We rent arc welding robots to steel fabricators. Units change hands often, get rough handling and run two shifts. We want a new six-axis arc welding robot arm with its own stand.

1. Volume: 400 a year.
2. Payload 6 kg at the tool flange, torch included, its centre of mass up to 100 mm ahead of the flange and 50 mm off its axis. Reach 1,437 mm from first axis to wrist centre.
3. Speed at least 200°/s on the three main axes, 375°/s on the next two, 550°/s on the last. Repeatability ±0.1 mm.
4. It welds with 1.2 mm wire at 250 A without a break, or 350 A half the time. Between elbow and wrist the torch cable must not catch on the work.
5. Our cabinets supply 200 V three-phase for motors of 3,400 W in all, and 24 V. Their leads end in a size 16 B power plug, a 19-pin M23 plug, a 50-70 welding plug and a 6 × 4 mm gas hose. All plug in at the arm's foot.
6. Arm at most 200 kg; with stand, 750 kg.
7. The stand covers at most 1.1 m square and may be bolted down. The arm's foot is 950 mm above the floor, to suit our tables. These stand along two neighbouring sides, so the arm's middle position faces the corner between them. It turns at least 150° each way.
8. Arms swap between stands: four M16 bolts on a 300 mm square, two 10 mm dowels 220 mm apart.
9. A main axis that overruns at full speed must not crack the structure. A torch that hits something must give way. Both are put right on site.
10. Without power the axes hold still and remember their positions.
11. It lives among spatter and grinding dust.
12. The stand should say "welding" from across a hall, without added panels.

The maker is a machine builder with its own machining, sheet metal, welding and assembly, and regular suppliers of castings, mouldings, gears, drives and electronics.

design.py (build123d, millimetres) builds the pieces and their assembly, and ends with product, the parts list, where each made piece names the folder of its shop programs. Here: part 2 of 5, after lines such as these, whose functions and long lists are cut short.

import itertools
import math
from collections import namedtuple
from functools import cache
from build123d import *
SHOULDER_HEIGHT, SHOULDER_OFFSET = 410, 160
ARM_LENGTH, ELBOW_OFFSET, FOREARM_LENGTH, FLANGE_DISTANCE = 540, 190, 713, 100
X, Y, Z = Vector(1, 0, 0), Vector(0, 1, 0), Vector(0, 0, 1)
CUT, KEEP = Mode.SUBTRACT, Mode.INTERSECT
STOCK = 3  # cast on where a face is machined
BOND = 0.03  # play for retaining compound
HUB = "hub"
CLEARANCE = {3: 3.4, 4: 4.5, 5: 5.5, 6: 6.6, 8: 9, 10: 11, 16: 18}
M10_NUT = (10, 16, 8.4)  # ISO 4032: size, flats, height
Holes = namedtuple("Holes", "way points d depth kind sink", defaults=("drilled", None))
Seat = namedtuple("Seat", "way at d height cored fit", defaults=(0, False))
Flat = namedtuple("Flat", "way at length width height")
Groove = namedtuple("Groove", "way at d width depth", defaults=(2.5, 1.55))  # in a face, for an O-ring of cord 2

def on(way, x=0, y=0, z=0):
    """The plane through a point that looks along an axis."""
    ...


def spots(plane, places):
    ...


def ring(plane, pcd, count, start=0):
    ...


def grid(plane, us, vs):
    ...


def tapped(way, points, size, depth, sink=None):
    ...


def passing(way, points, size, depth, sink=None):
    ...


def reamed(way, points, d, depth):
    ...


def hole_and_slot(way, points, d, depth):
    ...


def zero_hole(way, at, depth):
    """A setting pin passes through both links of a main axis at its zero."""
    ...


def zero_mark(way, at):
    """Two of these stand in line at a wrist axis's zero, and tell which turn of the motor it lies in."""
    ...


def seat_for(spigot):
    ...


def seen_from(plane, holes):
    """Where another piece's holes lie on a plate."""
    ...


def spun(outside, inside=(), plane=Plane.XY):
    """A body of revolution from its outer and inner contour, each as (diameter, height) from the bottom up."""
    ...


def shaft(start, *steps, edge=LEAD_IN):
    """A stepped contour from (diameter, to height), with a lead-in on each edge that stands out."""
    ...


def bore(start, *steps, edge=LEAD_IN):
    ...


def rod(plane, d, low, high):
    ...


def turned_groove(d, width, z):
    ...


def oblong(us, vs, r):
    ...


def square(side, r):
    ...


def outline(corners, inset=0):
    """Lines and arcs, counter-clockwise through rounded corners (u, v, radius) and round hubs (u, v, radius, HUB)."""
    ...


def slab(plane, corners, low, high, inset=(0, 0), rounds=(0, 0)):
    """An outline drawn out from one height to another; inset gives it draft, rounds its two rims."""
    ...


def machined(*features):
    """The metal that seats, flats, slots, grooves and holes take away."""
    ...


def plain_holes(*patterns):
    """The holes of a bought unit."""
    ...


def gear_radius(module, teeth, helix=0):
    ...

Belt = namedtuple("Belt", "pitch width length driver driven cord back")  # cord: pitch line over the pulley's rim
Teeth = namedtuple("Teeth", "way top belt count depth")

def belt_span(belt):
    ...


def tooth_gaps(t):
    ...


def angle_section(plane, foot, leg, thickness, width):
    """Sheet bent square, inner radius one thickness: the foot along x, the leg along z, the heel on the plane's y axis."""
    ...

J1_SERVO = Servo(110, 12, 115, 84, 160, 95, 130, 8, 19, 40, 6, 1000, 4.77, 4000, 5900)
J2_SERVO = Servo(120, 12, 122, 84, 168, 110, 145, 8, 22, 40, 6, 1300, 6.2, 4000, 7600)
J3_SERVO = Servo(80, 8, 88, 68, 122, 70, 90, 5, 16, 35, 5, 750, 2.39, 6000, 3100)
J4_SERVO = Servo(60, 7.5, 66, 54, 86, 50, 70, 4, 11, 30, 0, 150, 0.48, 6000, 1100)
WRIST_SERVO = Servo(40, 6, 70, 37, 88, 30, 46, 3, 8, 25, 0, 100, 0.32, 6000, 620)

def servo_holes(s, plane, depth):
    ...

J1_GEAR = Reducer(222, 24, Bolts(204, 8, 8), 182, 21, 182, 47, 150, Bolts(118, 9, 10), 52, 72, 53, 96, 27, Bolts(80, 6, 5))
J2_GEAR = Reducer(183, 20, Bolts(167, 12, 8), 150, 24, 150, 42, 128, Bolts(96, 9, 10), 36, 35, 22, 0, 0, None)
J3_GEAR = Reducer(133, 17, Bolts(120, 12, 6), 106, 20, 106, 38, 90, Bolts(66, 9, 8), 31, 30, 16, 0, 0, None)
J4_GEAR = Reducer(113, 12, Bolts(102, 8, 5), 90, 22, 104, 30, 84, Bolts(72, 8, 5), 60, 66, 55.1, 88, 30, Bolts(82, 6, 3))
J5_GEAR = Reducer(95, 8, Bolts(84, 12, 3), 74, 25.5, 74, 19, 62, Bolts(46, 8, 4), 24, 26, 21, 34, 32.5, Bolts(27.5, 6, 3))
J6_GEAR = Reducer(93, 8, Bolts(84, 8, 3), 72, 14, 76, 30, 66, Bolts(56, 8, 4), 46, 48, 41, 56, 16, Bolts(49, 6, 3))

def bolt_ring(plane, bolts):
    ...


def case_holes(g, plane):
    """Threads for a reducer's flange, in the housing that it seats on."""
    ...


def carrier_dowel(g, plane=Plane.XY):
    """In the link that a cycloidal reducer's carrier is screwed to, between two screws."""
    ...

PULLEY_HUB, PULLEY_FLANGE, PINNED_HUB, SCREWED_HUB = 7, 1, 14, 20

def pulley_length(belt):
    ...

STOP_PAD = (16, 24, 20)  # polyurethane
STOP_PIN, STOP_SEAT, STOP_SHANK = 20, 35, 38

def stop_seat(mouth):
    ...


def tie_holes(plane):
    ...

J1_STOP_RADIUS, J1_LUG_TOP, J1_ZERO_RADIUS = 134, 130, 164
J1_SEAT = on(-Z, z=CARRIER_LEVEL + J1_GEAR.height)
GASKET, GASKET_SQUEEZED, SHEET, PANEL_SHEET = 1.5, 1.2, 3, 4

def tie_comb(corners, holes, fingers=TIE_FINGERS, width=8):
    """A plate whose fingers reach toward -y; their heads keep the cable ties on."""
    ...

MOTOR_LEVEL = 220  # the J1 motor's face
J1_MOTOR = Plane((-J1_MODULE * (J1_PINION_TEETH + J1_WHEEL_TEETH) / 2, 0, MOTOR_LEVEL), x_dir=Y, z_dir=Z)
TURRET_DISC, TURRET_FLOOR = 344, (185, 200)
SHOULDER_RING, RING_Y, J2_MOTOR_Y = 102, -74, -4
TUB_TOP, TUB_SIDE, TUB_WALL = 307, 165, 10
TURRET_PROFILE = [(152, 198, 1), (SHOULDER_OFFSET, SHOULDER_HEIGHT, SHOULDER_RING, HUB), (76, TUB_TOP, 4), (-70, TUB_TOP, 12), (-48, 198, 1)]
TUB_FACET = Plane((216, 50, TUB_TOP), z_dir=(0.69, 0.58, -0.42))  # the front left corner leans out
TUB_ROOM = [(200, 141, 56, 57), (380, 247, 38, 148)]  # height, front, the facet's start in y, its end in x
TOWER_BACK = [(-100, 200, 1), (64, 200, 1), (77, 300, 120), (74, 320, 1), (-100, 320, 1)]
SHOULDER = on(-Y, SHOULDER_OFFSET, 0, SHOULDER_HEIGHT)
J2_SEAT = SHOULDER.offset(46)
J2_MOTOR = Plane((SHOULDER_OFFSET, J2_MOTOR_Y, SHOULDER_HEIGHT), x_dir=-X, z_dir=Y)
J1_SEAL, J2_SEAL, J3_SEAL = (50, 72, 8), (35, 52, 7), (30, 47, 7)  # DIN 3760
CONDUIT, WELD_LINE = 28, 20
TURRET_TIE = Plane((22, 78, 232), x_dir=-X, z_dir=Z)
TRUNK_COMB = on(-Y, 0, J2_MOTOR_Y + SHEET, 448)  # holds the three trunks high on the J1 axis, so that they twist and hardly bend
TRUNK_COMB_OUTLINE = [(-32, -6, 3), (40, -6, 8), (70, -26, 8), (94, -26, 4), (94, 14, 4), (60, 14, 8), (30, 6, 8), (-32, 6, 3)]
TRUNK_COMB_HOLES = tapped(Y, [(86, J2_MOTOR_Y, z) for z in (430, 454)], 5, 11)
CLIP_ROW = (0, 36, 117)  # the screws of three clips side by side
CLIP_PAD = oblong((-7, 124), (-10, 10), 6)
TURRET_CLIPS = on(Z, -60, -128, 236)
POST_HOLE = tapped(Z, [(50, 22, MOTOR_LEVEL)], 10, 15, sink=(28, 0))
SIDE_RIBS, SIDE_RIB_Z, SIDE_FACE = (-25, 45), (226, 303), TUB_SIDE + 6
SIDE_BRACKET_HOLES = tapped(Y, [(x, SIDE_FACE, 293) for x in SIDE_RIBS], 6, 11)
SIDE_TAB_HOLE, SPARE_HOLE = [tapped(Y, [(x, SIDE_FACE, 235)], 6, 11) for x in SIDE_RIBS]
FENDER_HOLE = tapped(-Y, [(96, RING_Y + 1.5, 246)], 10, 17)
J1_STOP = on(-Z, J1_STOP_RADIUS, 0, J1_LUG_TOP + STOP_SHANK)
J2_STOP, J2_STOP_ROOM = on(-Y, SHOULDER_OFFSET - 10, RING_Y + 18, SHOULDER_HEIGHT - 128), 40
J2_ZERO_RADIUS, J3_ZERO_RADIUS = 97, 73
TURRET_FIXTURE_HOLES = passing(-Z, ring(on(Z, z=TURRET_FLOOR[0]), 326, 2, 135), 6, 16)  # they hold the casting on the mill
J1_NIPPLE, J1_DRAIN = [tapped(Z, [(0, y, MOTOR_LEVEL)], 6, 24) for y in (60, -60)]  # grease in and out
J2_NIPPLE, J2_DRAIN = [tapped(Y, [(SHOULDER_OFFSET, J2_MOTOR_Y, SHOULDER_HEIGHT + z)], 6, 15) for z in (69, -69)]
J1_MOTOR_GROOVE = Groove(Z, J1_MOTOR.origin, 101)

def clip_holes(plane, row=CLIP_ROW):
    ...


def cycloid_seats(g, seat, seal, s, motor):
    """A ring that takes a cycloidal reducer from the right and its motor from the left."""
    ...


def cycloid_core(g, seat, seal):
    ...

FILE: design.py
TURRET_CUTS = [
    Seat(-Z, J1_SEAT.origin, 246, STOCK, 170),
    Seat(-Z, J1_SEAT.offset(-J1_GEAR.depth - 1).origin, seat_for(J1_GEAR.spigot), J1_GEAR.depth + 1, 146, True),
    case_holes(J1_GEAR, J1_SEAT),
    Seat(-Z, J1_STOP.origin, STOP_PIN + 4, STOCK),
    stop_seat(J1_STOP),
    zero_hole(-Z, (-J1_ZERO_RADIUS, 0, TURRET_FLOOR[0]), 17),
    TURRET_FIXTURE_HOLES,
    Flat(Z, (-60, 0, MOTOR_LEVEL), 200, 136, STOCK),
    Seat(Z, (0, 0, MOTOR_LEVEL - J1_SEAL[2]), J1_SEAL[1], J1_SEAL[2], 54, True),
    Seat(Z, J1_MOTOR.offset(-4).origin, J1_SERVO.pilot, 4, 52, True),
    J1_MOTOR_GROOVE,
    servo_holes(J1_SERVO, J1_MOTOR, 15),
    POST_HOLE,
    tie_holes(TURRET_TIE),
    J1_NIPPLE,
    J1_DRAIN,
    Flat(Z, TURRET_CLIPS.from_local_coords((58, 0)), 150, 30, STOCK),
    clip_holes(TURRET_CLIPS),
    Seat(Y, J2_MOTOR.origin, 166, STOCK + 1, J2_SEAL[0]),
    Flat(Y, (78, J2_MOTOR_Y, 442), 56, 52, STOCK + 1),
    TRUNK_COMB_HOLES,
    *cycloid_seats(J2_GEAR, J2_SEAT, J2_SEAL, J2_SERVO, J2_MOTOR),
    Seat(-Y, J2_STOP.origin, J2_STOP_ROOM, J2_STOP.origin.Y - RING_Y + 1),
    stop_seat(J2_STOP),
    zero_hole(-Y, (SHOULDER_OFFSET, RING_Y, SHOULDER_HEIGHT - J2_ZERO_RADIUS), 10),
    J2_NIPPLE,
    J2_DRAIN,
    Flat(Y, (10, SIDE_FACE, 264), 110, 90, STOCK),
    SIDE_BRACKET_HOLES,
    SIDE_TAB_HOLE,
    SPARE_HOLE,
    Seat(-Y, FENDER_HOLE.points[0], 40, 2),
    FENDER_HOLE,
]


def turret_casting():
    with BuildPart() as turret:
        add(slab(on(-Y), TURRET_PROFILE, -TUB_SIDE, -RING_Y))
        split(bisect_by=TUB_FACET, keep=Keep.BOTTOM)
        add(slab(on(X), oblong((J2_MOTOR_Y + STOCK, 400), (TUB_TOP, 700), 75), -100, 300), mode=CUT)  # sweep from ring to tub
        plans = [[(-200, J2_MOTOR_Y + STOCK, 4), (x, J2_MOTOR_Y + STOCK, 4), (x, y, 30), (end, TUB_SIDE - TUB_WALL, 10), (-200, TUB_SIDE - TUB_WALL, 4)] for _, x, y, end in TUB_ROOM]
        add(Solid.make_loft([Pos(0, 0, row[0]) * outline(plan) for row, plan in zip(TUB_ROOM, plans)], True), mode=CUT)
        add(slab(on(-Y), TOWER_BACK, 0, 100), mode=CUT)
        add(slab(on(X), [(-30, 210, 12), (30, 210, 12), (30, 252, 26), (-30, 252, 26)], 96, 220), mode=CUT)  # arched window
        add(slab(on(X).rotated((0, 0, 40)), [(-62, 213, 4), (62, 213, 4), (42, 255, 10), (-52, 255, 10)], 120, 220), mode=CUT)  # wide window
        add(slab(on(X), oblong((-60, -15), (210, 258), 10), 50, 132, rounds=(0, 5)), mode=CUT)  # the tower is hollow
        add(spun(shaft(TURRET_FLOOR[0], (36, 212), edge=2), plane=on(Z, J1_STOP_RADIUS)))
        add(slab(J1_STOP, [(-20, -32, 3), (12, -26, 4), (15, 0, 100), (12, 26, 4), (-20, 32, 3)], -20, STOCK))  # backs the stop pin both ways
        add(spun(shaft(J1_SEAT.origin.Z - STOCK, (242, TURRET_FLOOR[0]), (TURRET_DISC, TURRET_FLOOR[1]), (172, MOTOR_LEVEL + STOCK), edge=2)))
        add(slab(J1_MOTOR, square(J1_SERVO.frame + 8, 12), -22, STOCK))
        add([spun([(18, -34), (14, STOCK)], plane=on(Z, *p)) for p in tie_holes(TURRET_TIE).points])
        add(slab(TURRET_CLIPS, CLIP_PAD, -38, STOCK, (0, 1)))
        add([slab(on(-Y, x, SIDE_FACE), oblong((-9, 9), SIDE_RIB_Z, 6), -STOCK, 8, (0, -1)) for x in SIDE_RIBS])
        add(spun(shaft(140, (176, 171), (148, 198), (56, 230), edge=2)), mode=CUT)  # gear room
        add(rod(J1_MOTOR, 54, -50, 10), mode=CUT)
        add(cycloid_core(J2_GEAR, J2_SEAT, J2_SEAL), mode=CUT)
        add(slab(SHOULDER, oblong((-22, 22), (96, 112), 6), 12, 50, rounds=(3, 3)))  # raised pad on top of the ring
        add(slab(SHOULDER, oblong((88, 110), (0, 42), 5), 2, 20, rounds=(2, 2)))  # and on its front
    return turret.part


def make_turret():
    with BuildPart() as turret:
        add(turret_casting())
        add(machined(*TURRET_CUTS), mode=CUT)
    return turret.part


SIDE_BRACKET, SIDE_TAB = [Plane((x, SIDE_FACE, z), x_dir=-Z, z_dir=Y) for x, z in ((sum(SIDE_RIBS) / 2, 316), (SIDE_RIBS[0], 256))]
SIDE_BRACKET_SIZE, SIDE_TAB_SIZE = (32, 46, SHEET, 110), (30, 36, SHEET, 24)  # foot, leg, thickness, width
LINER_COUPLING_HOLE = passing(-X, [(0, -15, 24)], 10, SHEET + 1)
FENDER, FENDER_THREAD = shaft(0, (38, 136), edge=4), tapped(-Z, [(0, 0, 0)], 10, 21)  # keeps the loops at J2 off the turret's front
POST = [(25, 0), (26, 0.5), (26, 368), (10, 392)]
POST_HOLES = [tapped(-Z, [(0, 0, 0)], 10, 21), Holes(X, [Vector(13, 0, 352)], 10, 27)]  # an eye for the liner that comes from a wire drum


def make_side_bracket():
    with BuildPart() as bracket:
        add(angle_section(Plane.XY, *SIDE_BRACKET_SIZE))
        with Locations(seen_from(SIDE_BRACKET, SIDE_BRACKET_HOLES)):
            Hole(CLEARANCE[6] / 2)
        add(machined(LINER_COUPLING_HOLE), mode=CUT)
    return bracket.part


def make_side_tab():
    with BuildPart() as tab:
        add(angle_section(Plane.XY, *SIDE_TAB_SIZE))
        with Locations(seen_from(SIDE_TAB, SIDE_TAB_HOLE)):
            Hole(CLEARANCE[6] / 2)
    return tab.part


def make_liner_coupling():
    with BuildPart() as coupling:
        with BuildSketch():
            RegularPolygon(8.5, 6, major_radius=False)
        extrude(amount=8)
        add(spun(shaft(-14, (10, 1), (14, 26), (9, 44))))
        Hole(2)
    return coupling.part


def make_loop_fender():
    with BuildPart() as fender:
        add(spun(FENDER))
        add(machined(FENDER_THREAD), mode=CUT)
    return fender.part


def make_trunk_comb():
    return tie_comb(TRUNK_COMB_OUTLINE, seen_from(TRUNK_COMB, TRUNK_COMB_HOLES))


def make_liner_post():
    with BuildPart() as post:
        add(spun(POST))
        add(machined(*POST_HOLES), mode=CUT)
    return post.part


# ---------------------------------------------------------------- lower arm
ARM_INNER, ARM_PARTING, ARM_WALL, ARM_EDGE = -82, -95, 7, 12
ARM_ROWS = [  # height, back, front, outer face
    (0, -88, 88, -122), (60, -101, 68, -133), (120, -108, 48, -132), (180, -112, 41, -130), (240, -113, 40, -129),
    (300, -111, 43, -129), (360, -104, 49, -130), (420, -93, 57, -132), (480, -80, 66, -132), (540, -70, 70, -122),
]
HUB_FACE, HUB_WEB, HUB_CROWN = 80, 108, 139  # to the right of the arm's plane
ARM_HUBS = [(0, J2_GEAR, SHOULDER_RING, 80), (ARM_LENGTH, J3_GEAR, 79, 62)]  # height, reducer, rim, crown
CARRIER_FACE = 88
CORE_HOLES, CORE_HOLE, CAP = [(-32, 150), (-35, 267), (-25, 384)], 52, 58
ARM_CLIPS = [on(-Y, -96, -136, z) for z in (190, 305)]
ARM_CLIP_HOLES = [clip_holes(ARM_CLIPS[0]), clip_holes(ARM_CLIPS[1], CLIP_ROW[1:])]  # the stiff welding line swings free of the upper pad
ARM_HEEL = [(-70, 14, 2), (-70, 130, 2), (-104, 130, 2), (-144, 29, 5)]  # meets the J2 stop square on
STOP_BACKS = [(46, 102), (55, 448), (-79, 474)]  # the shank is solid where the stops strike its edges
ARM_BOSSES = [(34, 120), (37, 380)]
ARM_DOWELS = [carrier_dowel(J2_GEAR, on(-Y, y=J2_SEAT.origin.Y)), carrier_dowel(J3_GEAR, on(-Y, 0, J3_GEAR.height - CARRIER_FACE, ARM_LENGTH))]
CLAMP_RING = (9.5, 5)  # half width, thickness; it spreads the carrier screws' load on the aluminium
CARRIER_GROOVES = [Groove(Y, (0, -CARRIER_FACE, z), 47) for z, *_ in ARM_HUBS]
ARM_FIXTURE_HOLES = passing(-Y, [(x, -133, z) for x, z in CORE_HOLES[::2]], 6, 14)  # they hold the casting on the mill
ARM_CUTS = [
    *[f for z, g, rim, _ in ARM_HUBS for f in (
        Seat(Y, (0, -HUB_FACE, z), 2 * rim + 4, STOCK),
        Seat(Y, (0, -CARRIER_FACE, z), seat_for(g.output), CARRIER_FACE - HUB_FACE, 0, True),
        passing(Y, ring(on(-Y, 0, -CARRIER_FACE, z), *g.output_bolts[:2]), g.output_bolts.size, HUB_WEB - CARRIER_FACE + 4))],
    *[f for x, z in CORE_HOLES for f in (
        Seat(Y, (x, ARM_INNER - 1.5, z), CAP + 2, 3, CORE_HOLE - 6),
        Seat(Y, (x, ARM_INNER - 9, z), CORE_HOLE, 7.5, CORE_HOLE - 6, True))],
    *CARRIER_GROOVES,
    *ARM_DOWELS,
    zero_hole(Y, (0, -HUB_FACE, -J2_ZERO_RADIUS), 32),
    zero_hole(Y, (J3_ZERO_RADIUS, -HUB_FACE, ARM_LENGTH), 38),
    *[Seat(-Y, (0, -HUB_WEB, z), g.output_bolts.pcd + 20, STOCK + 1) for z, g, *_ in ARM_HUBS],
    *[f for p, holes in zip(ARM_CLIPS, ARM_CLIP_HOLES) for f in (Flat(-Y, p.from_local_coords((58, 0)), 150, 30, STOCK), holes)],
]


def arm_shank(wall=0):
    sections = [[(back + 4, outer, ARM_EDGE), (front - 4, outer, ARM_EDGE), (front, ARM_INNER, ARM_EDGE), (back, ARM_INNER, ARM_EDGE)] for _, back, front, outer in ARM_ROWS]
    return Solid.make_loft([Pos(0, 0, row[0]) * outline(section, wall) for row, section in zip(ARM_ROWS, sections)])


def arm_skin():
    with BuildPart() as skin:
        add(arm_shank())
        for z, g, rim, crown in ARM_HUBS:
            hub = spun([(2 * rim - 1, HUB_FACE - STOCK), (2 * rim, -ARM_PARTING), (2 * crown, HUB_CROWN)], plane=on(-Y, z=z))
            add(hub.fillet(8, [hub.edges().filter_by(GeomType.CIRCLE).sort_by(Axis.Y)[0]]))
            add(spun([(g.output_bolts.pcd + 24, HUB_WEB + STOCK), (g.output_bolts.pcd + 38, HUB_CROWN + 1)], plane=on(-Y, z=z)), mode=CUT)
        add([slab(p, CLIP_PAD, -20, STOCK, (0, 1)) for p in ARM_CLIPS])
        add([slab(on(-Y), ARM_HEEL, -ARM_PARTING, face, (0, 0.5)) for face in (1 - ARM_INNER, 116)])
        add([spun([(20, 110), (18, 136), (15, 138)], plane=on(-Y, x, 0, z)) for x, z in ARM_BOSSES])
    return skin.part


def arm_room():
    with BuildPart() as room:
        add(arm_shank(ARM_WALL))
        add([rod(on(-Y, z=z), 2 * rim - 16, 0, 200) for z, _, rim, _ in ARM_HUBS], mode=CUT)
        add([rod(on(-Y, x, 0, z), 56, 0, 200) for x, z in STOP_BACKS], mode=CUT)
        add([rod(on(Y, x, ARM_INNER, z), CORE_HOLE - 6, -12, 20) for x, z in CORE_HOLES])
    return room.part


def make_lower_arm():
    with BuildPart() as arm:
        add(arm_skin())
        add(arm_room(), mode=CUT)
        add(machined(ARM_FIXTURE_HOLES, *ARM_CUTS), mode=CUT)
    return arm.part


def clamp_ring(bolts):
    with BuildPart() as clamp:
        with BuildSketch():
            Circle(bolts.pcd / 2 + CLAMP_RING[0])
            Circle(bolts.pcd / 2 - CLAMP_RING[0], mode=CUT)
            with PolarLocations(bolts.pcd / 2, bolts.count):
                Circle(CLEARANCE[bolts.size] / 2, mode=CUT)
        extrude(amount=CLAMP_RING[1])
    return clamp.part


def make_j2_clamp_ring():
    return clamp_ring(J2_GEAR.output_bolts)


def make_j3_clamp_ring():
    return clamp_ring(J3_GEAR.output_bolts)


@cache
def make_core_cap():
    with BuildPart() as cap:
        barb = [(CORE_HOLE - 1.5, -11), (CORE_HOLE + 1.2, -7.2), (CORE_HOLE, -6.4)]  # catches behind the wall
        add(spun([*barb, (CORE_HOLE, 0), *shaft(0, (CAP, 2), edge=0.8)]))
        add(rod(Plane.XY, CORE_HOLE - 3, -11, 0), mode=CUT)
    return cap.part


# ---------------------------------------------------------------- elbow, J3 and J4
ELBOW_RING, ELBOW_WALL, BARREL = 80, 8, 75
J3_SEAT = on(-Y, y=J3_GEAR.height - CARRIER_FACE)
J3_MOTOR_Y, GUARD_Y, NOSE_X = -15, 62, 192
J3_MOTOR = Plane((0, J3_MOTOR_Y, 0), x_dir=-X, z_dir=Y)
NECK_PROFILE = [(0, 0, ELBOW_RING, HUB), (NOSE_X - 2, 38, 24), (NOSE_X - 2, 185, 12), (70, 185, 12), (70, 104, 6), (-28, 104, 20)]
J4_AXIS = on(X, z=ELBOW_OFFSET)
J4_SEAT, J4_WALL = J4_AXIS.offset(170), 12
CASE_BACK, CASE_FLOOR, CASE_FRONT, CASE_WALL = 68, 94, 102, 12  # the belt's case
J4_BELT = Belt(5, 9, 450, 36, 48, 0.57, 1.1)
J4_BELT_ANGLE, J4_BELT_X = -35, 82
J4_MOTOR_AT = Vector(belt_span(J4_BELT), 0).rotate(Axis.Z, J4_BELT_ANGLE) + Vector(0, ELBOW_OFFSET)
J4_PLATE = on(X, CASE_FRONT, J4_MOTOR_AT.X, J4_MOTOR_AT.Y)
J4_PLATE_THICKNESS = 5
J4_MOTOR_HOLES = servo_holes(J4_SERVO, on(Z, z=J4_PLATE_THICKNESS), J4_PLATE_THICKNESS + 2)
J4_MOTOR = Plane(J4_PLATE.offset(J4_PLATE_THICKNESS).origin, x_dir=-Z, z_dir=X)
BELT_CASE = [(0, ELBOW_OFFSET, BARREL + 1, HUB), (4, 112, 10), (60, 48, 20), (141, 48, 20), (141, 196, 20), (76, 212, 10)]
J4_PLATE_HOLES = tapped(X, spots(J4_PLATE, [(0, -43), (0, 43)]), 5, 10)
HOOD_HOLES = tapped(X, [(CASE_FRONT, 124, z) for z in (65, 179)], 4, 10)
BELT_COVER_HOLES = tapped(-X, [(CASE_BACK, y, z) for y, z in [(-60, 154), (-60, 226), (24, 256), (135, 176), (135, 72), (50, 69)]], 4, 10)
CLIP_PLATE = Plane((162, -140, 100), x_dir=Z, z_dir=X)
CLIP_BLOCK_FRONT, CLIP_BLOCK_Y = CLIP_PLATE.origin.X + STOCK, -128
CLIP_BLOCK = [(112, 84, 8), (CLIP_BLOCK_FRONT, 84, 8), (CLIP_BLOCK_FRONT, 146, 8), (130, 146, 8)]  # its back leans clear of the lower arm while the J3 stop gives
CLIP_BLOCK_HOLES = tapped(X, [(CLIP_PLATE.origin.X, -118, z) for z in (102, 128)], 6, 13)
FEEDER_PLATE_HOLES = tapped(Y, [(x, J3_MOTOR_Y, 88) for x in (-16, 9, 34)], 6, 16)
GUARD_HOLES = tapped(Y, [(x, J3_MOTOR_Y, -54) for x in (-36, -12)], 4, 8)
J3_NIPPLE, J3_DRAIN = [tapped(Y, [(x, J3_MOTOR_Y, z)], 6, 20) for x, z in ((0, 47), (10, -47))]
J3_STOP_DOWEL = 80  # its length
J3_STOP = on(-Y, *Vector(120, RING_Y - 2, 0).rotate(Axis.Y, -34))
J3_STOP_HOLE = reamed(-Y, [J3_STOP.origin], STOP_PAD[0], 42)
BELT_COVER_DOWELS = reamed(-X, [(CASE_BACK, -70, ELBOW_OFFSET), (CASE_BACK, 135, 124)], 4, 6)
ELBOW_TIE = Plane((88, 0, ELBOW_OFFSET + BARREL + 8), x_dir=-Y, z_dir=Z)
ELBOW_CUTS = [
    Flat(Y, (-19, J3_MOTOR_Y, 12), 130, 196, STOCK + 1),
    *cycloid_seats(J3_GEAR, J3_SEAT, J3_SEAL, J3_SERVO, J3_MOTOR),
    FEEDER_PLATE_HOLES,
    GUARD_HOLES,
    J3_NIPPLE,
    J3_DRAIN,
    Seat(-Y, J3_STOP.origin, 38, STOCK),
    J3_STOP_HOLE,
    zero_hole(-Y, (J3_ZERO_RADIUS, RING_Y, 0), 10),
    Flat(-Y, (122, CLIP_BLOCK_Y, 115), 110, 80, 2 * STOCK),  # where the gate was
    Flat(X, (CLIP_PLATE.origin.X, -122, 115), 36, 80, STOCK),
    CLIP_BLOCK_HOLES,
    Seat(X, J4_SEAT.origin, J4_GEAR.od + 2, NOSE_X + 1 - J4_SEAT.origin.X, 84),
    Seat(X, J4_SEAT.offset(-J4_WALL - STOCK - 1).origin, J4_GEAR.spigot, J4_WALL + STOCK + 1, 84, True),
    Flat(X, (CASE_FRONT, 113, 132), 70, 184, STOCK + 1),
    Flat(X, (CASE_FRONT, 106, 97), 84, 114, STOCK + 1),
    J4_PLATE_HOLES,
    HOOD_HOLES,
    Seat(-X, J4_SEAT.offset(-J4_WALL).origin, 114, STOCK + 1, 84),
    passing(X, bolt_ring(J4_SEAT, J4_GEAR.case_bolts), 5, J4_WALL + 4),
    BELT_COVER_HOLES,
    BELT_COVER_DOWELS,
    tie_holes(ELBOW_TIE),
    zero_mark(Z, (NOSE_X - 7, 0, ELBOW_OFFSET + BARREL)),
]


def elbow_neck(wall=0):
    """The wedge from the J3 ring up to the J4 barrel; its front runs on past the motor as a guard."""
    with BuildPart() as neck:
        add(slab(on(-Y), NECK_PROFILE, wall - GUARD_Y, -RING_Y - wall, (wall, wall), (3, 3) if wall else (5, 5)))
        add(slab(Plane.XY, oblong((-150, 66), (J3_MOTOR_Y + STOCK - wall, 200), 6), -100, 200, (-wall, -wall)), mode=CUT)
        add(slab(Plane.XY, [(100, -90, 1), (230, -90, 1), (230, -20, 1)], -100, 170, (-wall, -wall)), mode=CUT)
    return neck.part


def elbow_casting():
    with BuildPart() as room:
        add(elbow_neck(ELBOW_WALL))
        add([rod(on(Y), 2 * ELBOW_RING - 8, -100, 0), rod(J4_AXIS, 2 * BARREL - 14, 148, 200)], mode=CUT)
        add(slab(on(-Y), [(0, 0, 30, HUB), (J3_STOP.origin.X, J3_STOP.origin.Z, 18, HUB)], 24, 80), mode=CUT)  # ties the stop to the ring
        add([rod(on(X, *p), 13, 0, 18) for p in BELT_COVER_HOLES.points], mode=CUT)
        add(slab(on(-Y), CLIP_BLOCK, 30, -CLIP_BLOCK_Y - 18, (6, 6)))
        add(slab(on(X), BELT_CASE, 50, CASE_FLOOR, (CASE_WALL, CASE_WALL), (0, 3)))
        add(spun(shaft(50, (120, J4_SEAT.origin.X - J4_WALL - STOCK), (84, J4_SEAT.origin.X + STOCK), (108, 210), edge=2), plane=J4_AXIS))
        add(rod(J4_PLATE, 68, -30, 10))
    with BuildPart() as elbow:
        add(elbow_neck())
        add(spun(shaft(CASE_BACK + 2, (2 * BARREL, NOSE_X), edge=3), plane=J4_AXIS))
        add(slab(on(X), BELT_CASE, CASE_BACK - STOCK, CASE_FRONT + STOCK))
        add(slab(on(-Y), CLIP_BLOCK, 30, STOCK - CLIP_BLOCK_Y))
        add([spun([(18, -28), (14, STOCK)], plane=on(Z, *p)) for p in tie_holes(ELBOW_TIE).points])
        add(rod(J3_STOP, 34, -6, STOCK))
        add(room.part, mode=CUT)
        add(cycloid_core(J3_GEAR, J3_SEAT, J3_SEAL), mode=CUT)
    return elbow.part


def make_elbow_housing():
    with BuildPart() as elbow:
        add(elbow_casting())
        add(slab(on(X), BELT_CASE, CASE_BACK - STOCK - 1, CASE_BACK, (-0.5, -0.5)), mode=CUT)
        add(machined(*ELBOW_CUTS), mode=CUT)
    return elbow.part


BELT_COVER = 10
J4_TUBE, J4_BORE = 55, 51
J4_BEARING, J4_FLOAT = (J4_TUBE, 68, 7), 1.5  # 6711; its outer ring floats along the axis
BELT_COVER_CUTS = [
    Seat(Z, (0, 0, BELT_COVER - J4_BEARING[2] - J4_FLOAT), J4_BEARING[1] + 0.02, J4_BEARING[2] + J4_FLOAT, 0, True),
    Seat(Z, (0, 0, -0.5), 64, 2),
    *hole_and_slot(Z, spots(on(Z, z=BELT_COVER), seen_from(J4_AXIS, BELT_COVER_DOWELS)), 4, 5),
    passing(Z, spots(on(Z, z=BELT_COVER), seen_from(J4_AXIS, BELT_COVER_HOLES)), 4, BELT_COVER + 1),
]
HOOD = [(64, 48, 8), (141, 48, 20), (141, 196, 20), (64, 212, 8)]
HOOD_LENGTH, HOOD_WALL, HOOD_FLOOR, HOOD_DRAFT = 96, 2.5, 3, 1.7
SHUT_OFF = math.tan(math.radians(3))  # the lean of the hood's open edges, along which the mould's halves shut
HOOD_OPENINGS = [  # wall, depth, from, to, height, corner
    (Plane((HOOD[0][0], 0, 0), x_dir=-Y, z_dir=-X), 6, -171, -61, 92.5, 2),  # toward the housing
    (on(-Y, y=HOOD[0][1]), 8, 80, 114, 44, 6),  # for the cables
    (Plane((0, HOOD[3][1], 0), x_dir=-X, z_dir=Y), 12, -81, -60, STOCK + 1, 1),  # over the barrel's unmachined root
]
CLIP_PLATE_THICKNESS = 6
ELBOW_CLIPS = CLIP_PLATE.offset(CLIP_PLATE_THICKNESS)
CLIP_PLATE_HOLES = clip_holes(on(Z, z=CLIP_PLATE_THICKNESS))
FEEDER_PLATE, FEEDER_PLATE_THICKNESS = on(-Y, y=J3_MOTOR_Y + 5), 5
FEEDER_PLATE_OUTLINE = [(-120, 76, 20), (44, 76, 6), (44, 102, 6), (-10, 112, 30), (-58, 180, 10), (-190, 180, 10), (-190, 135, 10)]
FEEDER_HOLES = tapped(-Y, spots(FEEDER_PLATE, [(-175, 165), (-65, 165), (-90, 100)]), 6, 12)
FEEDER_MOTOR = on(Y, -92, 0, 88)
FEEDER_MOTOR_HOLES = tapped(Y, ring(FEEDER_MOTOR.offset(24), 54, 2), 4, 10)
FEEDER_OUTLET, FEEDER_STUD, FEEDER_GAS, FEEDER_SOCKET = (-16, 0, ELBOW_OFFSET), (-110, -22, 200), (-228, 38, 140), (-150, 58, 145)
# The welding lead's lug is clamped on an M10 stud by washer, lock washer and nut, under an insulating cover
TERMINAL, TERMINAL_BOSS, TERMINAL_STUD = on(-Y, *FEEDER_STUD), 12, 18
WELD_LUG, LUG_BARREL, LUG_LENGTH = 1.8, 14.6, 34  # DIN 46234 10-50
TERMINAL_WASHER, TERMINAL_LOCK_WASHER = (10.5, 20, 2), (10.2, 18.1, 2.2)
TERMINAL_STACK = [TERMINAL.offset(z) for z in itertools.accumulate((WELD_LUG, TERMINAL_WASHER[2], TERMINAL_LOCK_WASHER[2]))]
TERMINAL_COVER, TERMINAL_WALL = oblong((-18, 18), (-18, 38), 6), 2
TERMINAL_COVER_HOLES = tapped(-Y, grid(TERMINAL.offset(-TERMINAL_BOSS), (-25, 25), [0]), 4, 10)
GUARD = Plane((-40, J3_MOTOR_Y, -71), x_dir=Z, z_dir=Y)
GUARD_SIZE = (25, 118, SHEET, 76)  # foot, leg, thickness, width


def make_j4_bearing_ring(seat, play):
    width = J4_BEARING[2]
    race = [(d + play, z) for d, z in ((60, 0), (60, 2), (63, 3), (63, width - 3), (60, width - 2), (60, width))]
    with BuildPart() as bearing_ring:
        add(spun(race, [(seat, 0), (seat, width)]))
    return bearing_ring.part


def make_belt_cover():
    with BuildPart() as cover:
        add(slab(on(Z, y=-ELBOW_OFFSET), BELT_CASE, 0, BELT_COVER))
        add(machined(*BELT_COVER_CUTS), mode=CUT)
    return cover.part


def make_j4_motor_plate():
    with BuildPart() as plate:
        with BuildSketch():
            add(Face(outline([(-31, -31, 3), (-12, -52, 6), (12, -52, 6), (31, -31, 3), (31, 31, 3), (12, 52, 6), (-12, 52, 6), (-16, 31, 3), (-31, 31, 8)])))
            Circle(J4_SERVO.pilot / 2 + 0.1, mode=CUT)
            with Locations(seen_from(J4_PLATE, J4_PLATE_HOLES)):
                SlotCenterToCenter(4, CLEARANCE[5], rotation=J4_BELT_ANGLE, mode=CUT)
        extrude(amount=J4_PLATE_THICKNESS)
        add(machined(J4_MOTOR_HOLES), mode=CUT)
    return plate.part


def hood_relief():
    """The room that the hood leaves round the J4 barrel."""
    root = 2 * BARREL + 4
    return spun([(root, 0), (root + 2 * SHUT_OFF * HOOD_LENGTH, HOOD_LENGTH)], plane=on(Z, y=ELBOW_OFFSET))


def hood_openings(reach):
    """Each is cut through its wall, and so far beyond it."""
    cuts = []
    for wall, depth, start, end, top, r in HOOD_OPENINGS:
        flare = SHUT_OFF * (top + 10)
        cuts.append(slab(wall, [(start - flare, -10, r), (end + flare, -10, r), (end, top, r), (start, top, r)], -depth, reach))
    return cuts


def hood_outside():
    with BuildPart() as hood:
        add(slab(Plane.XY, HOOD, 0, HOOD_LENGTH, (0, HOOD_DRAFT), (0, 5)))
        add(hood_relief(), mode=CUT)
        with Locations(seen_from(on(X), HOOD_HOLES)):
            add(spun([(CLEARANCE[4], 0), (CLEARANCE[4], HOOD_FLOOR), (9, HOOD_FLOOR), (12, HOOD_LENGTH)]), mode=CUT)
    return hood.part


def make_motor_hood():
    with BuildPart() as room:
        add(slab(Plane.XY, HOOD, 0, HOOD_LENGTH - HOOD_WALL, (HOOD_WALL, HOOD_WALL + HOOD_DRAFT), (0, 2.5)))
        with Locations(seen_from(on(X), HOOD_HOLES)):
            add(spun([(13, 0), (16, HOOD_LENGTH)]), mode=CUT)
    with BuildPart() as hood:
        add(hood_outside())
        add([room.part, *hood_openings(HOOD_WALL)], mode=CUT)
    return hood.part


def make_clip_plate():
    with BuildPart() as plate:
        with BuildSketch():
            add(Face(outline([(-10, -32, 6), (40, -32, 6), (70, -10, 20), (126, -10, 6), (126, 10, 6), (-10, 10, 6)])))
            with Locations(seen_from(CLIP_PLATE, CLIP_BLOCK_HOLES)):
                Circle(CLEARANCE[6] / 2, mode=CUT)
        extrude(amount=CLIP_PLATE_THICKNESS)
        add(machined(CLIP_PLATE_HOLES), mode=CUT)
    return plate.part


def make_feeder_plate():
    with BuildPart() as plate:
        with BuildSketch():
            add(Face(outline(FEEDER_PLATE_OUTLINE)))
            with Locations(seen_from(FEEDER_PLATE, FEEDER_PLATE_HOLES) + seen_from(FEEDER_PLATE, FEEDER_HOLES)):
                Circle(CLEARANCE[6] / 2, mode=CUT)
        extrude(amount=FEEDER_PLATE_THICKNESS)
    return plate.part


def make_connector_guard():
    with BuildPart() as guard:
        add(angle_section(Plane.XY, *GUARD_SIZE))
        with Locations(seen_from(GUARD, GUARD_HOLES)):
            Hole(CLEARANCE[4] / 2)
    return guard.part


def make_feeder():
    with BuildPart() as feeder:
        add(slab(on(-Y), [(-190, 128, 6), (-45, 128, 6), (-45, 238, 10), (-190, 238, 24)], -48, 10, rounds=(3, 0)))
        add(slab(on(-Y), [(-92, 88, 40, HUB), (-52, 140, 2), (-132, 140, 2)], -24, 10))
        add([slab(on(-Y), oblong((-182, -53), (160, 230), 16), -51, -47), spun(shaft(50, (14, 56)), plane=on(Y, -170, 0, 195))])  # door over the rolls, and its catch
        add([spun(shaft(-32, (48, 0), edge=1), plane=on(X, *FEEDER_OUTLET)), rod(on(X, z=ELBOW_OFFSET), 16, -212, -189), rod(on(-X, *FEEDER_GAS), 12, -40, 0)])
        add(spun(shaft(0, (35, 24)), bore(0, (30, 24), edge=1), plane=on(X, *FEEDER_OUTLET)))  # kink guard, in which the torch cable turns
        add([spun(shaft(-TERMINAL_BOSS - 1, (24, 0), (M10_NUT[0], TERMINAL_STUD)), plane=TERMINAL), rod(on(Y, *FEEDER_SOCKET), 17, -11, 0)])
        add([cable_socket(on(-X, *FEEDER_OUTLET)), rod(FEEDER_MOTOR, 30, 11, 24)], mode=CUT)
        add(plain_holes(FEEDER_HOLES, FEEDER_MOTOR_HOLES, TERMINAL_COVER_HOLES, FEEDER_LOCK._replace(depth=15)), mode=CUT)
    return feeder.part


def make_weld_lug():
    with BuildPart() as lug:
        with BuildSketch():
            Circle(9)
            Rectangle(10, 20, align=(Align.CENTER, Align.MIN))
            Circle(TERMINAL_WASHER[0] / 2, mode=CUT)
        extrude(amount=WELD_LUG)
        add(rod(on(Y, z=LUG_BARREL / 2), LUG_BARREL - 0.2, 18, LUG_LENGTH))  # crimped solid on its ropes
    return lug.part


def make_terminal_cover():
    foot, top = -TERMINAL_BOSS, TERMINAL_STUD + 2
    with BuildPart() as cover:
        add([slab(Plane.XY, TERMINAL_COVER, foot, top + TERMINAL_WALL, rounds=(0, 3)), slab(Plane.XY, oblong((-31, 31), (-6, 6), 5), foot, foot + TERMINAL_WALL)])
        add(slab(Plane.XY, TERMINAL_COVER, foot, top, (TERMINAL_WALL, TERMINAL_WALL)), mode=CUT)
        add(slab(on(-Y), oblong((-WELD_LINE / 2, WELD_LINE / 2), (2 * foot, (LUG_BARREL + WELD_LINE) / 2), 9), -40, -20), mode=CUT)  # the lead's way out
        with Locations(seen_from(TERMINAL, TERMINAL_COVER_HOLES)):
            Hole(CLEARANCE[4] / 2)
    return cover.part


def make_feeder_motor():
    with BuildPart() as motor:
        add(spun(shaft(12, (30, 24), (70, 72), (74, 82), edge=2)))
        add(machined(passing(Z, spots(on(Z, z=82), seen_from(FEEDER_MOTOR, FEEDER_MOTOR_HOLES)), 4, 60, sink=(8, 26))), mode=CUT)
    return motor.part


# ---------------------------------------------------------------- forearm and J5
J4_FACE = J4_SEAT.origin.X + J4_GEAR.height
ROOT, ROOT_RING, ROOT_PILOT, ROOT_END = 212, 172, 100, 284
J4_FLANGE = shaft(-3, (J4_GEAR.output_bore - 0.02, 0), (ROOT_RING - 12, ROOT - J4_FACE), (ROOT_PILOT - 0.03, ROOT - J4_FACE + 3)), bore(-3, (J4_TUBE, ROOT - J4_FACE + 3))
ROOT_HOLES = tapped(-X, ring(on(X, ROOT), 136, 8, 22.5), 5, 10)

ROOT_DOWEL = reamed(-X, ring(on(X, ROOT), 136, 1), 4, 6)
J4_FLANGE_HOLES = [
    passing(Z, ring(on(Z, z=ROOT - J4_FACE + 3), *J4_GEAR.output_bolts[:2]), 5, 16, sink=(10, 5)),
    passing(Z, spots(on(Z, z=ROOT - J4_FACE), seen_from(on(X), ROOT_HOLES)), 5, 13),
    reamed(Z, spots(on(Z, z=ROOT - J4_FACE), seen_from(on(X), ROOT_DOWEL)), 4, 5),
    zero_mark(Y, (0, ROOT_RING / 2 - 6, 5)),
]
J4_SHAFT_BACK, J4_SHAFT_FRONT = CASE_BACK - BELT_COVER - 2 - J4_FACE, ROOT - J4_FACE + 3
J4_RING_GROOVE = (53.8, 1.6, CASE_BACK + 0.8 - J4_FACE)  # diameter, width, middle
J4_SHAFT = (
    shaft(J4_SHAFT_BACK, (J4_TUBE - 0.04, -8), (J4_TUBE + 2, -3), (J4_TUBE + 0.09, J4_SHAFT_FRONT), edge=0.3),
    bore(J4_SHAFT_BACK, (J4_BORE, J4_SHAFT_FRONT), edge=0.7),
)
J4_WAIST = [(J4_TUBE + 1, -70), (J4_TUBE - 1, -66), (J4_TUBE - 1, -9.6), (J4_TUBE + 1, -8.6)]  # clear of the reducer's fast input
J4_BUSH_LENGTH, J4_BUSH_BORE = (J4_SHAFT_FRONT - J4_SHAFT_BACK - 1) / 2, 48  # two line the shaft from end to end, and flare over its rims
J4_BUSH = (
    [(J4_BORE - 1, -J4_BUSH_LENGTH), (J4_BORE - 0.2, 1 - J4_BUSH_LENGTH), (J4_BORE - 0.2, -20.5), (J4_BORE + 0.09, -20), (J4_BORE + 0.09, 0), *shaft(0, (60, 8))],
    [(J4_BUSH_BORE + flare, z) for flare, z in ((0.6, -J4_BUSH_LENGTH), (0, 2 - J4_BUSH_LENGTH), (0, -2), (0.8, 1.5), (2.6, 4.5), (5.4, 6.8), (9, 8))],
)
FOREARM_OUTLINE = [
    (228, -72, 20), (340, -84, 30), (410, -56, 40), (590, -42, 400), (FOREARM_LENGTH, 0, 58, HUB),
    (590, 64, 400), (452, 82, 30), (392, 120, 20), (228, 120, 26),
]
COVER_OUTLINE = [
    (228, -42, 20), (298, -42, 20), (320, 12, 20), (590, -22, 400), (FOREARM_LENGTH, 0, 45, HUB),
    (590, 58, 400), (452, 82, 30), (392, 102, 20), (228, 106, 26),
]
FOREARM_INSIDE = [(200, 4, 9), (348, 4, 60), (500, -46, 300), (600, -67, 200), (800, -67, 9), (800, 100, 9), (200, 100, 9)]  # cut away, seen from above
UPPER_BULGE = [(246, 26, 12), (430, 26, 12), (430, 82, 14), (386, 116, 14), (246, 116, 14)]
COVER_FACE, COVER_TOP, COVER_TAPER, FOREARM_WALL, COVER_WALL = 103, 144, 9, 6, 4
CHANNEL = 50  # for the torch cable
# A tube, bonded by its flared bush into a collar, leads that cable through J4 and parts it from the motor leads; its plug passes
GUIDE, GUIDE_START, GUIDE_THROAT, GUIDE_SEAT, GUIDE_FLARE = 45, 264, 260, 10, 60
GUIDE_TUBE, GUIDE_BORE, GUIDE_TUBE_LENGTH, GUIDE_MOUTH = 32, 29, 245, 0.4
GUIDE_BUSH = (
    [(GUIDE_TUBE + 3, GUIDE_THROAT - GUIDE_SEAT), (GUIDE - BOND, GUIDE_START), (GUIDE - BOND, ROOT_END - 0.5), (GUIDE - 1, ROOT_END)],
    [
        (GUIDE_TUBE + 0.2, GUIDE_THROAT - GUIDE_SEAT), (GUIDE_TUBE + 0.2, GUIDE_THROAT),
        *[(round(GUIDE_BORE + x**2 / GUIDE_FLARE, 1), GUIDE_THROAT + x) for x in range(0, 22, 3)], (GUIDE - 4, ROOT_END),
    ],
)
COVER_LUGS = [(262, -46), (350, 4), (500, -15), (660, -39.5), (660, 55), (500, 78), (370, 107), (262, 109), (224, 32)]
LUG, LUG_HEIGHT = 15, 8
WRIST_AXIS = on(Y, FOREARM_LENGTH)
J5_SEAT = WRIST_AXIS.offset(-81)
J5_BELT, J6_BELT = Belt(3, 6, 750, 30, 42, 0.38, 0.8), Belt(3, 6, 900, 30, 24, 0.38, 0.8)
J5_BELT_Y, J6_BELT_Y = -113, -126.5
BELT_RUN = Plane((FOREARM_LENGTH, -COVER_FACE, 0), x_dir=(-X).rotate(Axis.Y, 9.5), z_dir=Y)
J5_MOTOR, J6_MOTOR = [Plane(BELT_RUN.from_local_coords((belt_span(belt), 0)), x_dir=-X, z_dir=Y) for belt in (J5_BELT, J6_BELT)]
PLATE_SLOTS, MOTOR_PLATE = [(-31, -12), (-31, 2)], 4  # the screws stand between the two runs of the belt
WRIST_MOTOR_HOLES = servo_holes(WRIST_SERVO, on(Z, z=MOTOR_PLATE), MOTOR_PLATE + 2)
MOTOR_PLATE_HOLES = tapped(-Y, spots(J5_MOTOR, PLATE_SLOTS) + spots(J6_MOTOR, PLATE_SLOTS), 4, 9)
COVER_HOLES = tapped(-Y, spots(on(-Y, y=-COVER_FACE), COVER_LUGS), 4, 10)
FOREARM_TIE = Plane((252, -61, 20), x_dir=Z, z_dir=-Y)
FOREARM_TIE_HOLES = tie_holes(FOREARM_TIE)
FOREARM_COMB = Plane(FOREARM_TIE.origin + (42, 0, 3), x_dir=Z, z_dir=-Y)  # far enough from the J4 shaft for an easy S in the leads
FOREARM_COMB_OUTLINE = [(-52, 36, 4), (-23, 26, 6), (-23, -6, 2), (23, -6, 2), (23, 36, 8), (46, 36, 4), (46, 48, 4), (-52, 48, 4)]
FOREARM_FINGERS = (-16, 0, 16)
HOOP_X, HOOP_Z, HOOP_Y, HOOP_ROD, HOOP_BEND = 518, (0, 74), (-47, 24), 8, 28
HOOP_PAD_Y, HOOP_FOOT, HOOP_FOOT_THICKNESS, HOOP_SCREWS = -48, oblong((-8, 34), (-8, 8), 7), 5, [(14, 0), (27, 0)]
HOOP_FEET = [on(Y, HOOP_X, HOOP_PAD_Y, z) for z in HOOP_Z]
HOOP_HOLES = tapped(Y, [p for foot in HOOP_FEET for p in spots(foot, HOOP_SCREWS)], 4, 9)
FOREARM_CUTS = [
    COVER_HOLES,
    MOTOR_PLATE_HOLES,
    FOREARM_TIE_HOLES,
    Seat(Y, J5_SEAT.origin, J5_GEAR.od + 2, 16, 68),
    Seat(Y, J5_SEAT.offset(-17).origin, J5_GEAR.spigot, 17, 68, True),
    case_holes(J5_GEAR, J5_SEAT),
    *[Flat(Y, foot.origin + 13 * X, 56, 28, 2 * STOCK) for foot in HOOP_FEET],
    HOOP_HOLES,
    Seat(-X, (ROOT, 0, 0), ROOT_RING + 6, STOCK, 88),
    Seat(-X, (ROOT + 4, 0, 0), ROOT_PILOT, 4, 88, True),
    Seat(-X, (ROOT_END + 1, 0, 0), GUIDE, ROOT_END + 1 - GUIDE_START, GUIDE - 2 * STOCK, True),
    ROOT_HOLES,
    ROOT_DOWEL,
]
FOREARM_MARK = zero_mark(Z, (FOREARM_LENGTH, -77, 53))
COVER_CUTS = [passing(-Y, spots(on(-Y, y=-COVER_FACE - LUG_HEIGHT), COVER_LUGS), 4, LUG_HEIGHT + 1, sink=(8, 0))]


def cable_channel(wall=0):
    return slab(on(X), oblong((-CHANNEL / 2, 150), (-CHANNEL / 2, CHANNEL / 2), CHANNEL / 2 - 1), ROOT_END - wall, 600, (-wall, -wall))


def forearm_beam(wall=0):
    """Its flanks bow from the full outline beside the cable to the slim one under the cover."""
    sections = []
    for share in (0, 0.5, 1):
        corners = [(*[a + (b - a) * share**2 for a, b in zip(full[:3], slim)], *full[3:]) for full, slim in zip(FOREARM_OUTLINE, COVER_OUTLINE)]
        sections.append(on(-Y, y=10 - (10 + COVER_FACE + STOCK) * share).location * outline(corners, wall * (1.2 + 0.1 * share)))
    return Solid.make_loft(sections) - slab(Plane.XY, FOREARM_INSIDE, -150, 150, (-wall, -wall))


def forearm_casting():
    wall = FOREARM_WALL
    lugs = [spun(shaft(COVER_FACE - 17, (LUG, COVER_FACE + STOCK), edge=2), plane=on(-Y, x, 0, z)) for x, z in COVER_LUGS]
    with BuildPart() as room:
        add(forearm_beam(wall))
        add(slab(on(-Y), UPPER_BULGE, -4, 30, (wall, wall), (4, 0)))
        add(spun([(90, 200), (90, ROOT + 16), (150, ROOT + 19), (150, ROOT + 26), (104, ROOT_END - wall - 1)], plane=on(X)))
        add([cable_channel(wall - 1), rod(WRIST_AXIS, 112, -97, 0), rod(on(X), GUIDE + 2 * wall, GUIDE_START, ROOT_END)], mode=CUT)
        add([slab(motor, oblong((-36, -26), (-70, 70), 2), -10, 15) for motor in (J5_MOTOR, J6_MOTOR)], mode=CUT)  # ribs under the motor plates
        add([slab(on(-Y, *p), oblong((-30, 7), (-7, 7), 6), -18, STOCK) for p in FOREARM_TIE_HOLES.points], mode=CUT)
        add([spun(shaft(21, (13, 53), edge=2), plane=on(X, *p)) for p in ROOT_HOLES.points if p.Y > 0])  # the free-standing bosses are cored
        add([spun(shaft(-110, (68, -78), (90, -60), edge=2), plane=WRIST_AXIS), rod(on(X), GUIDE - 2 * STOCK, GUIDE_START - 1, ROOT_END + 1)])
    with BuildPart() as forearm:
        add(forearm_beam())
        fillet([e for e in forearm.edges() if e.bounding_box().min.Y > -80], 6)
        add([slab(on(-Y), UPPER_BULGE, -10, 28, rounds=(7, 0)), spun(shaft(-88, (106, -70), edge=2), plane=WRIST_AXIS)])
        add(spun([(ROOT_RING, ROOT - STOCK), (ROOT_RING, ROOT + 22), (ROOT_RING - 8, ROOT + 30), (122, ROOT_END - 5), (110, ROOT_END)], plane=on(X)))
        add(cable_channel(), mode=CUT)
        add([spun([(28, 20), (26, 56), (20, 59)], plane=on(X, *p)) for p in ROOT_HOLES.points])  # bosses over the root screws
        add(room.part, mode=CUT)
        add([*lugs, *[slab(foot, HOOP_FOOT, -16, STOCK, (-2, -1)) for foot in HOOP_FEET]])
    return forearm.part


def make_forearm():
    with BuildPart() as forearm:
        add(forearm_casting())
        split(bisect_by=on(Y, y=-COVER_FACE))
        add(machined(*FOREARM_CUTS, FOREARM_MARK), mode=CUT)
    return forearm.part


def cover_room():
    return slab(on(-Y), COVER_OUTLINE, COVER_FACE - STOCK, COVER_TOP - COVER_WALL, (COVER_WALL, COVER_WALL + COVER_TAPER), (0, 5))


def cover_casting():
    with BuildPart() as cover:
        add(slab(on(-Y), COVER_OUTLINE, COVER_FACE - STOCK, COVER_TOP, (0, COVER_TAPER), (0, 9)))
        add([spun([(LUG, COVER_FACE - STOCK), (LUG - 1, COVER_FACE + LUG_HEIGHT + 2)], plane=on(-Y, x, 0, z)) for x, z in COVER_LUGS])
        add(cover_room(), mode=CUT)
    return cover.part


def make_forearm_cover():
    with BuildPart() as cover:
        add(cover_casting())
        split(bisect_by=on(-Y, y=-COVER_FACE))
        add(machined(*COVER_CUTS), mode=CUT)
    return cover.part


@cache
def make_wrist_motor_plate():
    with BuildPart() as plate:
        with BuildSketch():
            add(Face(outline(oblong((-40, 21), (-21, 21), 4))))
            Circle(WRIST_SERVO.pilot / 2 + 0.1, mode=CUT)
            with Locations(PLATE_SLOTS), Locations((1.5, 0)):  # 5.5 of travel to slacken the belt, 2.5 to tension it
                SlotCenterToCenter(8, CLEARANCE[4], mode=CUT)
        extrude(amount=MOTOR_PLATE)
        add(machined(WRIST_MOTOR_HOLES), mode=CUT)
    return plate.part


def make_forearm_comb():
    return tie_comb(FOREARM_COMB_OUTLINE, seen_from(FOREARM_COMB, FOREARM_TIE_HOLES), FOREARM_FINGERS)


def make_cable_hoop():
    with BuildPart() as hoop:
        with BuildLine():
            FilletPolyline((HOOP_Y[0], HOOP_Z[0]), (HOOP_Y[1], HOOP_Z[0]), (HOOP_Y[1], HOOP_Z[1]), (HOOP_Y[0], HOOP_Z[1]), radius=HOOP_BEND)
        with BuildSketch(on(X, HOOP_Y[0], HOOP_Z[0])):
            Circle(HOOP_ROD / 2)
        sweep()
    return hoop.part


@cache
def make_hoop_foot():
    with BuildPart() as foot:
        with BuildSketch():
            add(Face(outline(HOOP_FOOT)))
            Circle(HOOP_ROD / 2 + 0.1, mode=CUT)
            with Locations(HOOP_SCREWS):
                Circle(CLEARANCE[4] / 2, mode=CUT)
        extrude(amount=HOOP_FOOT_THICKNESS)
    return foot.part


def make_j4_flange():
    with BuildPart() as flange:
        add(spun(*J4_FLANGE))
        add(machined(*J4_FLANGE_HOLES), mode=CUT)
    return flange.part


def make_j4_shaft():
    with BuildPart() as tube:
        add(spun(*J4_SHAFT))
        add([turned_groove(*J4_RING_GROOVE), spun(J4_WAIST[::3], J4_WAIST)], mode=CUT)
    return tube.part


@cache
def make_j4_bush():
    with BuildPart() as bush:
        add(spun(*J4_BUSH))
    return bush.part


def make_guide_bush():
    with BuildPart() as bush:
        add(spun(*GUIDE_BUSH))
    return bush.part


def make_guide_tube():
    with BuildPart() as tube:
        with BuildSketch():
            Circle(GUIDE_TUBE / 2)
            Circle(GUIDE_BORE / 2, mode=CUT)
        extrude(amount=GUIDE_TUBE_LENGTH / 2, both=True)
        chamfer(tube.edges().filter_by(GeomType.CIRCLE).group_by(SortBy.RADIUS)[0], GUIDE_MOUTH)
    return tube.part


# The hollow pulleys stand on their reducer's input at z = 0.
J4_PULLEY_LENGTH = 64
J4_PULLEY = shaft(-3, (89.6, 5), (76, J4_PULLEY_LENGTH), edge=0.2), bore(-3, (J4_GEAR.hub, 0), (64, J4_PULLEY_LENGTH), edge=0.2)
J4_PULLEY_TEETH = Teeth(Z, J4_PULLEY_LENGTH, J4_BELT, J4_BELT.driven, 12)
J4_PULLEY_HOLES = passing(-Z, ring(Plane.XY, *J4_GEAR.hub_bolts[:2]), 3, 6)
J5_PULLEY_WEB, J5_PULLEY_FLANGE, J5_PULLEY_DISC = 3, 44, 1.5  # the belt runs between a flange and a disc under the screws
J5_PULLEY_TEETH = Teeth(Z, J5_PULLEY_WEB, J5_BELT, J5_BELT.driven, J5_BELT.width + 1)
J5_PULLEY = (
    shaft(-6.5, (J5_PULLEY_FLANGE, J5_PULLEY_WEB - J5_PULLEY_TEETH.depth), (40, J5_PULLEY_WEB), edge=0.3),
    bore(-6.5, (J5_GEAR.hub, 0), (J5_GEAR.bore, J5_PULLEY_WEB), edge=0.3),
)
J5_PULLEY_HOLES = passing(Z, ring(on(Z, z=J5_PULLEY_WEB), *J5_GEAR.hub_bolts[:2]), 3, 5)


def make_j4_pulley():
    with BuildPart() as pulley:
        add(spun(*J4_PULLEY))
        add([tooth_gaps(J4_PULLEY_TEETH), *plain_holes(J4_PULLEY_HOLES)], mode=CUT)
    return pulley.part


def make_j5_pulley():
    with BuildPart() as pulley:
        add(spun(*J5_PULLEY))
        add([tooth_gaps(J5_PULLEY_TEETH), *plain_holes(J5_PULLEY_HOLES)], mode=CUT)
    return pulley.part


def make_j5_pulley_disc():
    with BuildPart() as disc:
        with BuildSketch():
            Circle(J5_PULLEY_FLANGE / 2)
            Circle(J5_GEAR.bore / 2, mode=CUT)
            with Locations(seen_from(Plane.XY, J5_PULLEY_HOLES)):
                Circle(CLEARANCE[3] / 2, mode=CUT)
        extrude(amount=J5_PULLEY_DISC)
    return disc.part


# ---------------------------------------------------------------- wrist and J6
# At J6's top speed the teeth run at 7 and 10 m/s: the mitre gears are spiral and lapped, the next pair is helical, and both dip in semi-fluid grease
J6_MODULE, J6_PINION_TEETH, J6_WHEEL_TEETH, PINION_Y, MITRE_TEETH, MITRE_SPIRAL = 1, 25, 56, -43, 20, 35
J6_HELIX = math.degrees(math.acos(J6_MODULE * (J6_PINION_TEETH + J6_WHEEL_TEETH) / (-2 * PINION_Y)))
J6_PINION_TIPS, J6_WHEEL_TIPS = [round(2 * (gear_radius(J6_MODULE, teeth, J6_HELIX) + J6_MODULE), 1) for teeth in (J6_PINION_TEETH, J6_WHEEL_TEETH)]
J6_WHEEL_LEAD, MITRE_LEAD = 2 * math.pi * gear_radius(J6_MODULE, J6_WHEEL_TEETH, J6_HELIX) / math.tan(math.radians(J6_HELIX)), 110
PINION_AXIS, CROSS_AXIS = on(X, y=PINION_Y), on(-Y, y=PINION_Y)  # both from the mitre gears' apex
WRIST_RING, WRIST_BACK, WRIST_JOINT, WRIST_FRONT = 120, 29, 40, 72
BEVEL_BOX, BEVEL_ROOM, BEVEL_LID_Y, BEVEL_FLOOR_Y = 72, 54, -28, -56
J5_FACE = J5_SEAT.origin.Y + J5_GEAR.height
J6_SEAT = on(X, FLANGE_DISTANCE - 8 - J6_GEAR.height)
WRIST_SCREWS = [(-14, -50), (44, -27), (44, 27), (-14, 50)]
WRIST_DOWELS = [(14, -50), (14, 50)]
BEVEL_LID_HOLES = tapped(Y, ring(on(Y, y=BEVEL_LID_Y), 64, 3, 60), 3, 8)
COUPLING_HOLES = tapped(-X, [(WRIST_BACK, 0, z) for z in (-38, 38)], 4, 7)
SMALL_BEARING, JOURNAL = (8, 16, 5), 8.004  # 688, on a k5 seat
BEARING_SEAT, CROSS_PIN = SMALL_BEARING[1] + BOND, 2
CARTRIDGE_SEAT, CARTRIDGE_COLLAR, QUILL_FLANGE = 22, (25, 1.5), 2
J6_SEAL, J6_SEAL_X, COUPLING_SEAT = (40, 52, 5), 31, 44  # with liquid sealant on the joints it shuts the gears' grease room
J6_NIPPLE = tapped(-X, [(WRIST_BACK, 33, 0)], 6, 13)
GREASE_WAYS = Holes(X, [Vector(WRIST_JOINT, -32, z) for z in (-13, 13)], 4, 20)  # past the bearings, from the helical pair to the mitre gears
J6_DRAIN = tapped(-X, [(1 - BEVEL_BOX / 2, -46, 0)], 6, 10, sink=(12, 0))
BRACKET_DOWELS = reamed(X, spots(on(X, WRIST_JOINT), WRIST_DOWELS), 4, 6)
BRACKET_HOLES = passing(-Y, ring(on(Y, y=J5_FACE + QUILL_FLANGE), *J5_GEAR.output_bolts[:2])[1:], 4, 8)
BRACKET_MARK, HOUSING_MARK = zero_mark(Z, (0, -58, BEVEL_BOX / 2 + 0.2)), zero_mark(Y, (0, WRIST_RING / 2 - 5, 67))
# Heights along the cross shaft and the pinion shaft count from the mitre gears' apex.
MITRE_BACK, MITRE_PIN, QUILL_FACE, QUILL_END = 20, 16, PINION_Y - J5_FACE, 77.5
BRACKET_CUTS = [
    Seat(X, (WRIST_JOINT, 0, 0), 140, STOCK, 36),
    Seat(X, (WRIST_JOINT - 4, 0, 0), 61, 4, 36),
    Seat(X, (J6_SEAL_X, 0, 0), J6_SEAL[1], J6_SEAL[2], 36, True),
    Seat(X, (J6_SEAL_X - 6, 0, 0), COUPLING_SEAT, 6, 36, True),
    Seat(X, (WRIST_JOINT - CARTRIDGE_COLLAR[1], PINION_Y, 0), CARTRIDGE_COLLAR[0] + 0.5, CARTRIDGE_COLLAR[1]),
    Seat(X, (MITRE_BACK, PINION_Y, 0), CARTRIDGE_SEAT, WRIST_JOINT - CARTRIDGE_COLLAR[1] - MITRE_BACK, 0, True),
    passing(X, spots(on(X, WRIST_JOINT), WRIST_SCREWS), 5, 16),
    BRACKET_DOWELS,
    GREASE_WAYS,
    Flat(-X, (WRIST_BACK, 22, 0), 92, 136, STOCK),
    COUPLING_HOLES,
    J6_NIPPLE,
    J6_DRAIN,
    Seat(-Y, (0, J5_FACE - 2, 0), 110, STOCK),
    Seat(-Y, (0, J5_FACE + QUILL_FLANGE, 0), J5_GEAR.output, 2 + QUILL_FLANGE, 0, True),
    Seat(-Y, (0, BEVEL_FLOOR_Y + 4, 0), CARTRIDGE_SEAT, 8, 0, True),
    BRACKET_HOLES,
    Flat(Y, (-9, BEVEL_LID_Y, 0), 76, 96, STOCK),
    Seat(Y, (0, BEVEL_FLOOR_Y, 0), BEVEL_ROOM, BEVEL_LID_Y - BEVEL_FLOOR_Y),
    BEVEL_LID_HOLES,
]
WRIST_HOUSING = shaft(WRIST_JOINT, (WRIST_RING, 62), (WRIST_RING - 10, WRIST_FRONT)), bore(WRIST_JOINT, (J6_GEAR.spigot, J6_SEAT.origin.X), (J6_GEAR.od + 1, WRIST_FRONT))
WRIST_HOUSING_HOLES = tapped(-Z, spots(on(Z, z=WRIST_JOINT), WRIST_SCREWS), 5, 11)
WRIST_HOUSING_CUTS = [
    Seat(-Z, (PINION_Y, 0, WRIST_JOINT + 7), J6_PINION_TIPS + 1, 7),
    WRIST_HOUSING_HOLES,
    *hole_and_slot(-Z, spots(on(Z, z=WRIST_JOINT), WRIST_DOWELS), 4, 7),
    *[Seat(Z, p, 16, 12) for p in ring(on(Z, z=50), WRIST_RING + 8, 6)],  # flutes round the rim
    case_holes(J6_GEAR, on(Z, z=J6_SEAT.origin.X)),
]
CROSS_PULLEY = PINION_Y - J6_BELT_Y + (pulley_length(J6_BELT) + PULLEY_HUB) / 2
QUILL = (  # its flange is clamped between the bracket and the J5 reducer
    shaft(13, (CARTRIDGE_SEAT - 0.02, QUILL_FACE - QUILL_FLANGE), (60, QUILL_FACE), (20, QUILL_END), edge=0.3),
    bore(13, (BEARING_SEAT, MITRE_BACK + 5), (13, QUILL_END - 5), (BEARING_SEAT, QUILL_END), edge=0.3),
)
QUILL_HOLES = passing(Z, spots(on(Z, z=QUILL_FACE), seen_from(CROSS_AXIS, BRACKET_HOLES)), 4, QUILL_FLANGE + 1)
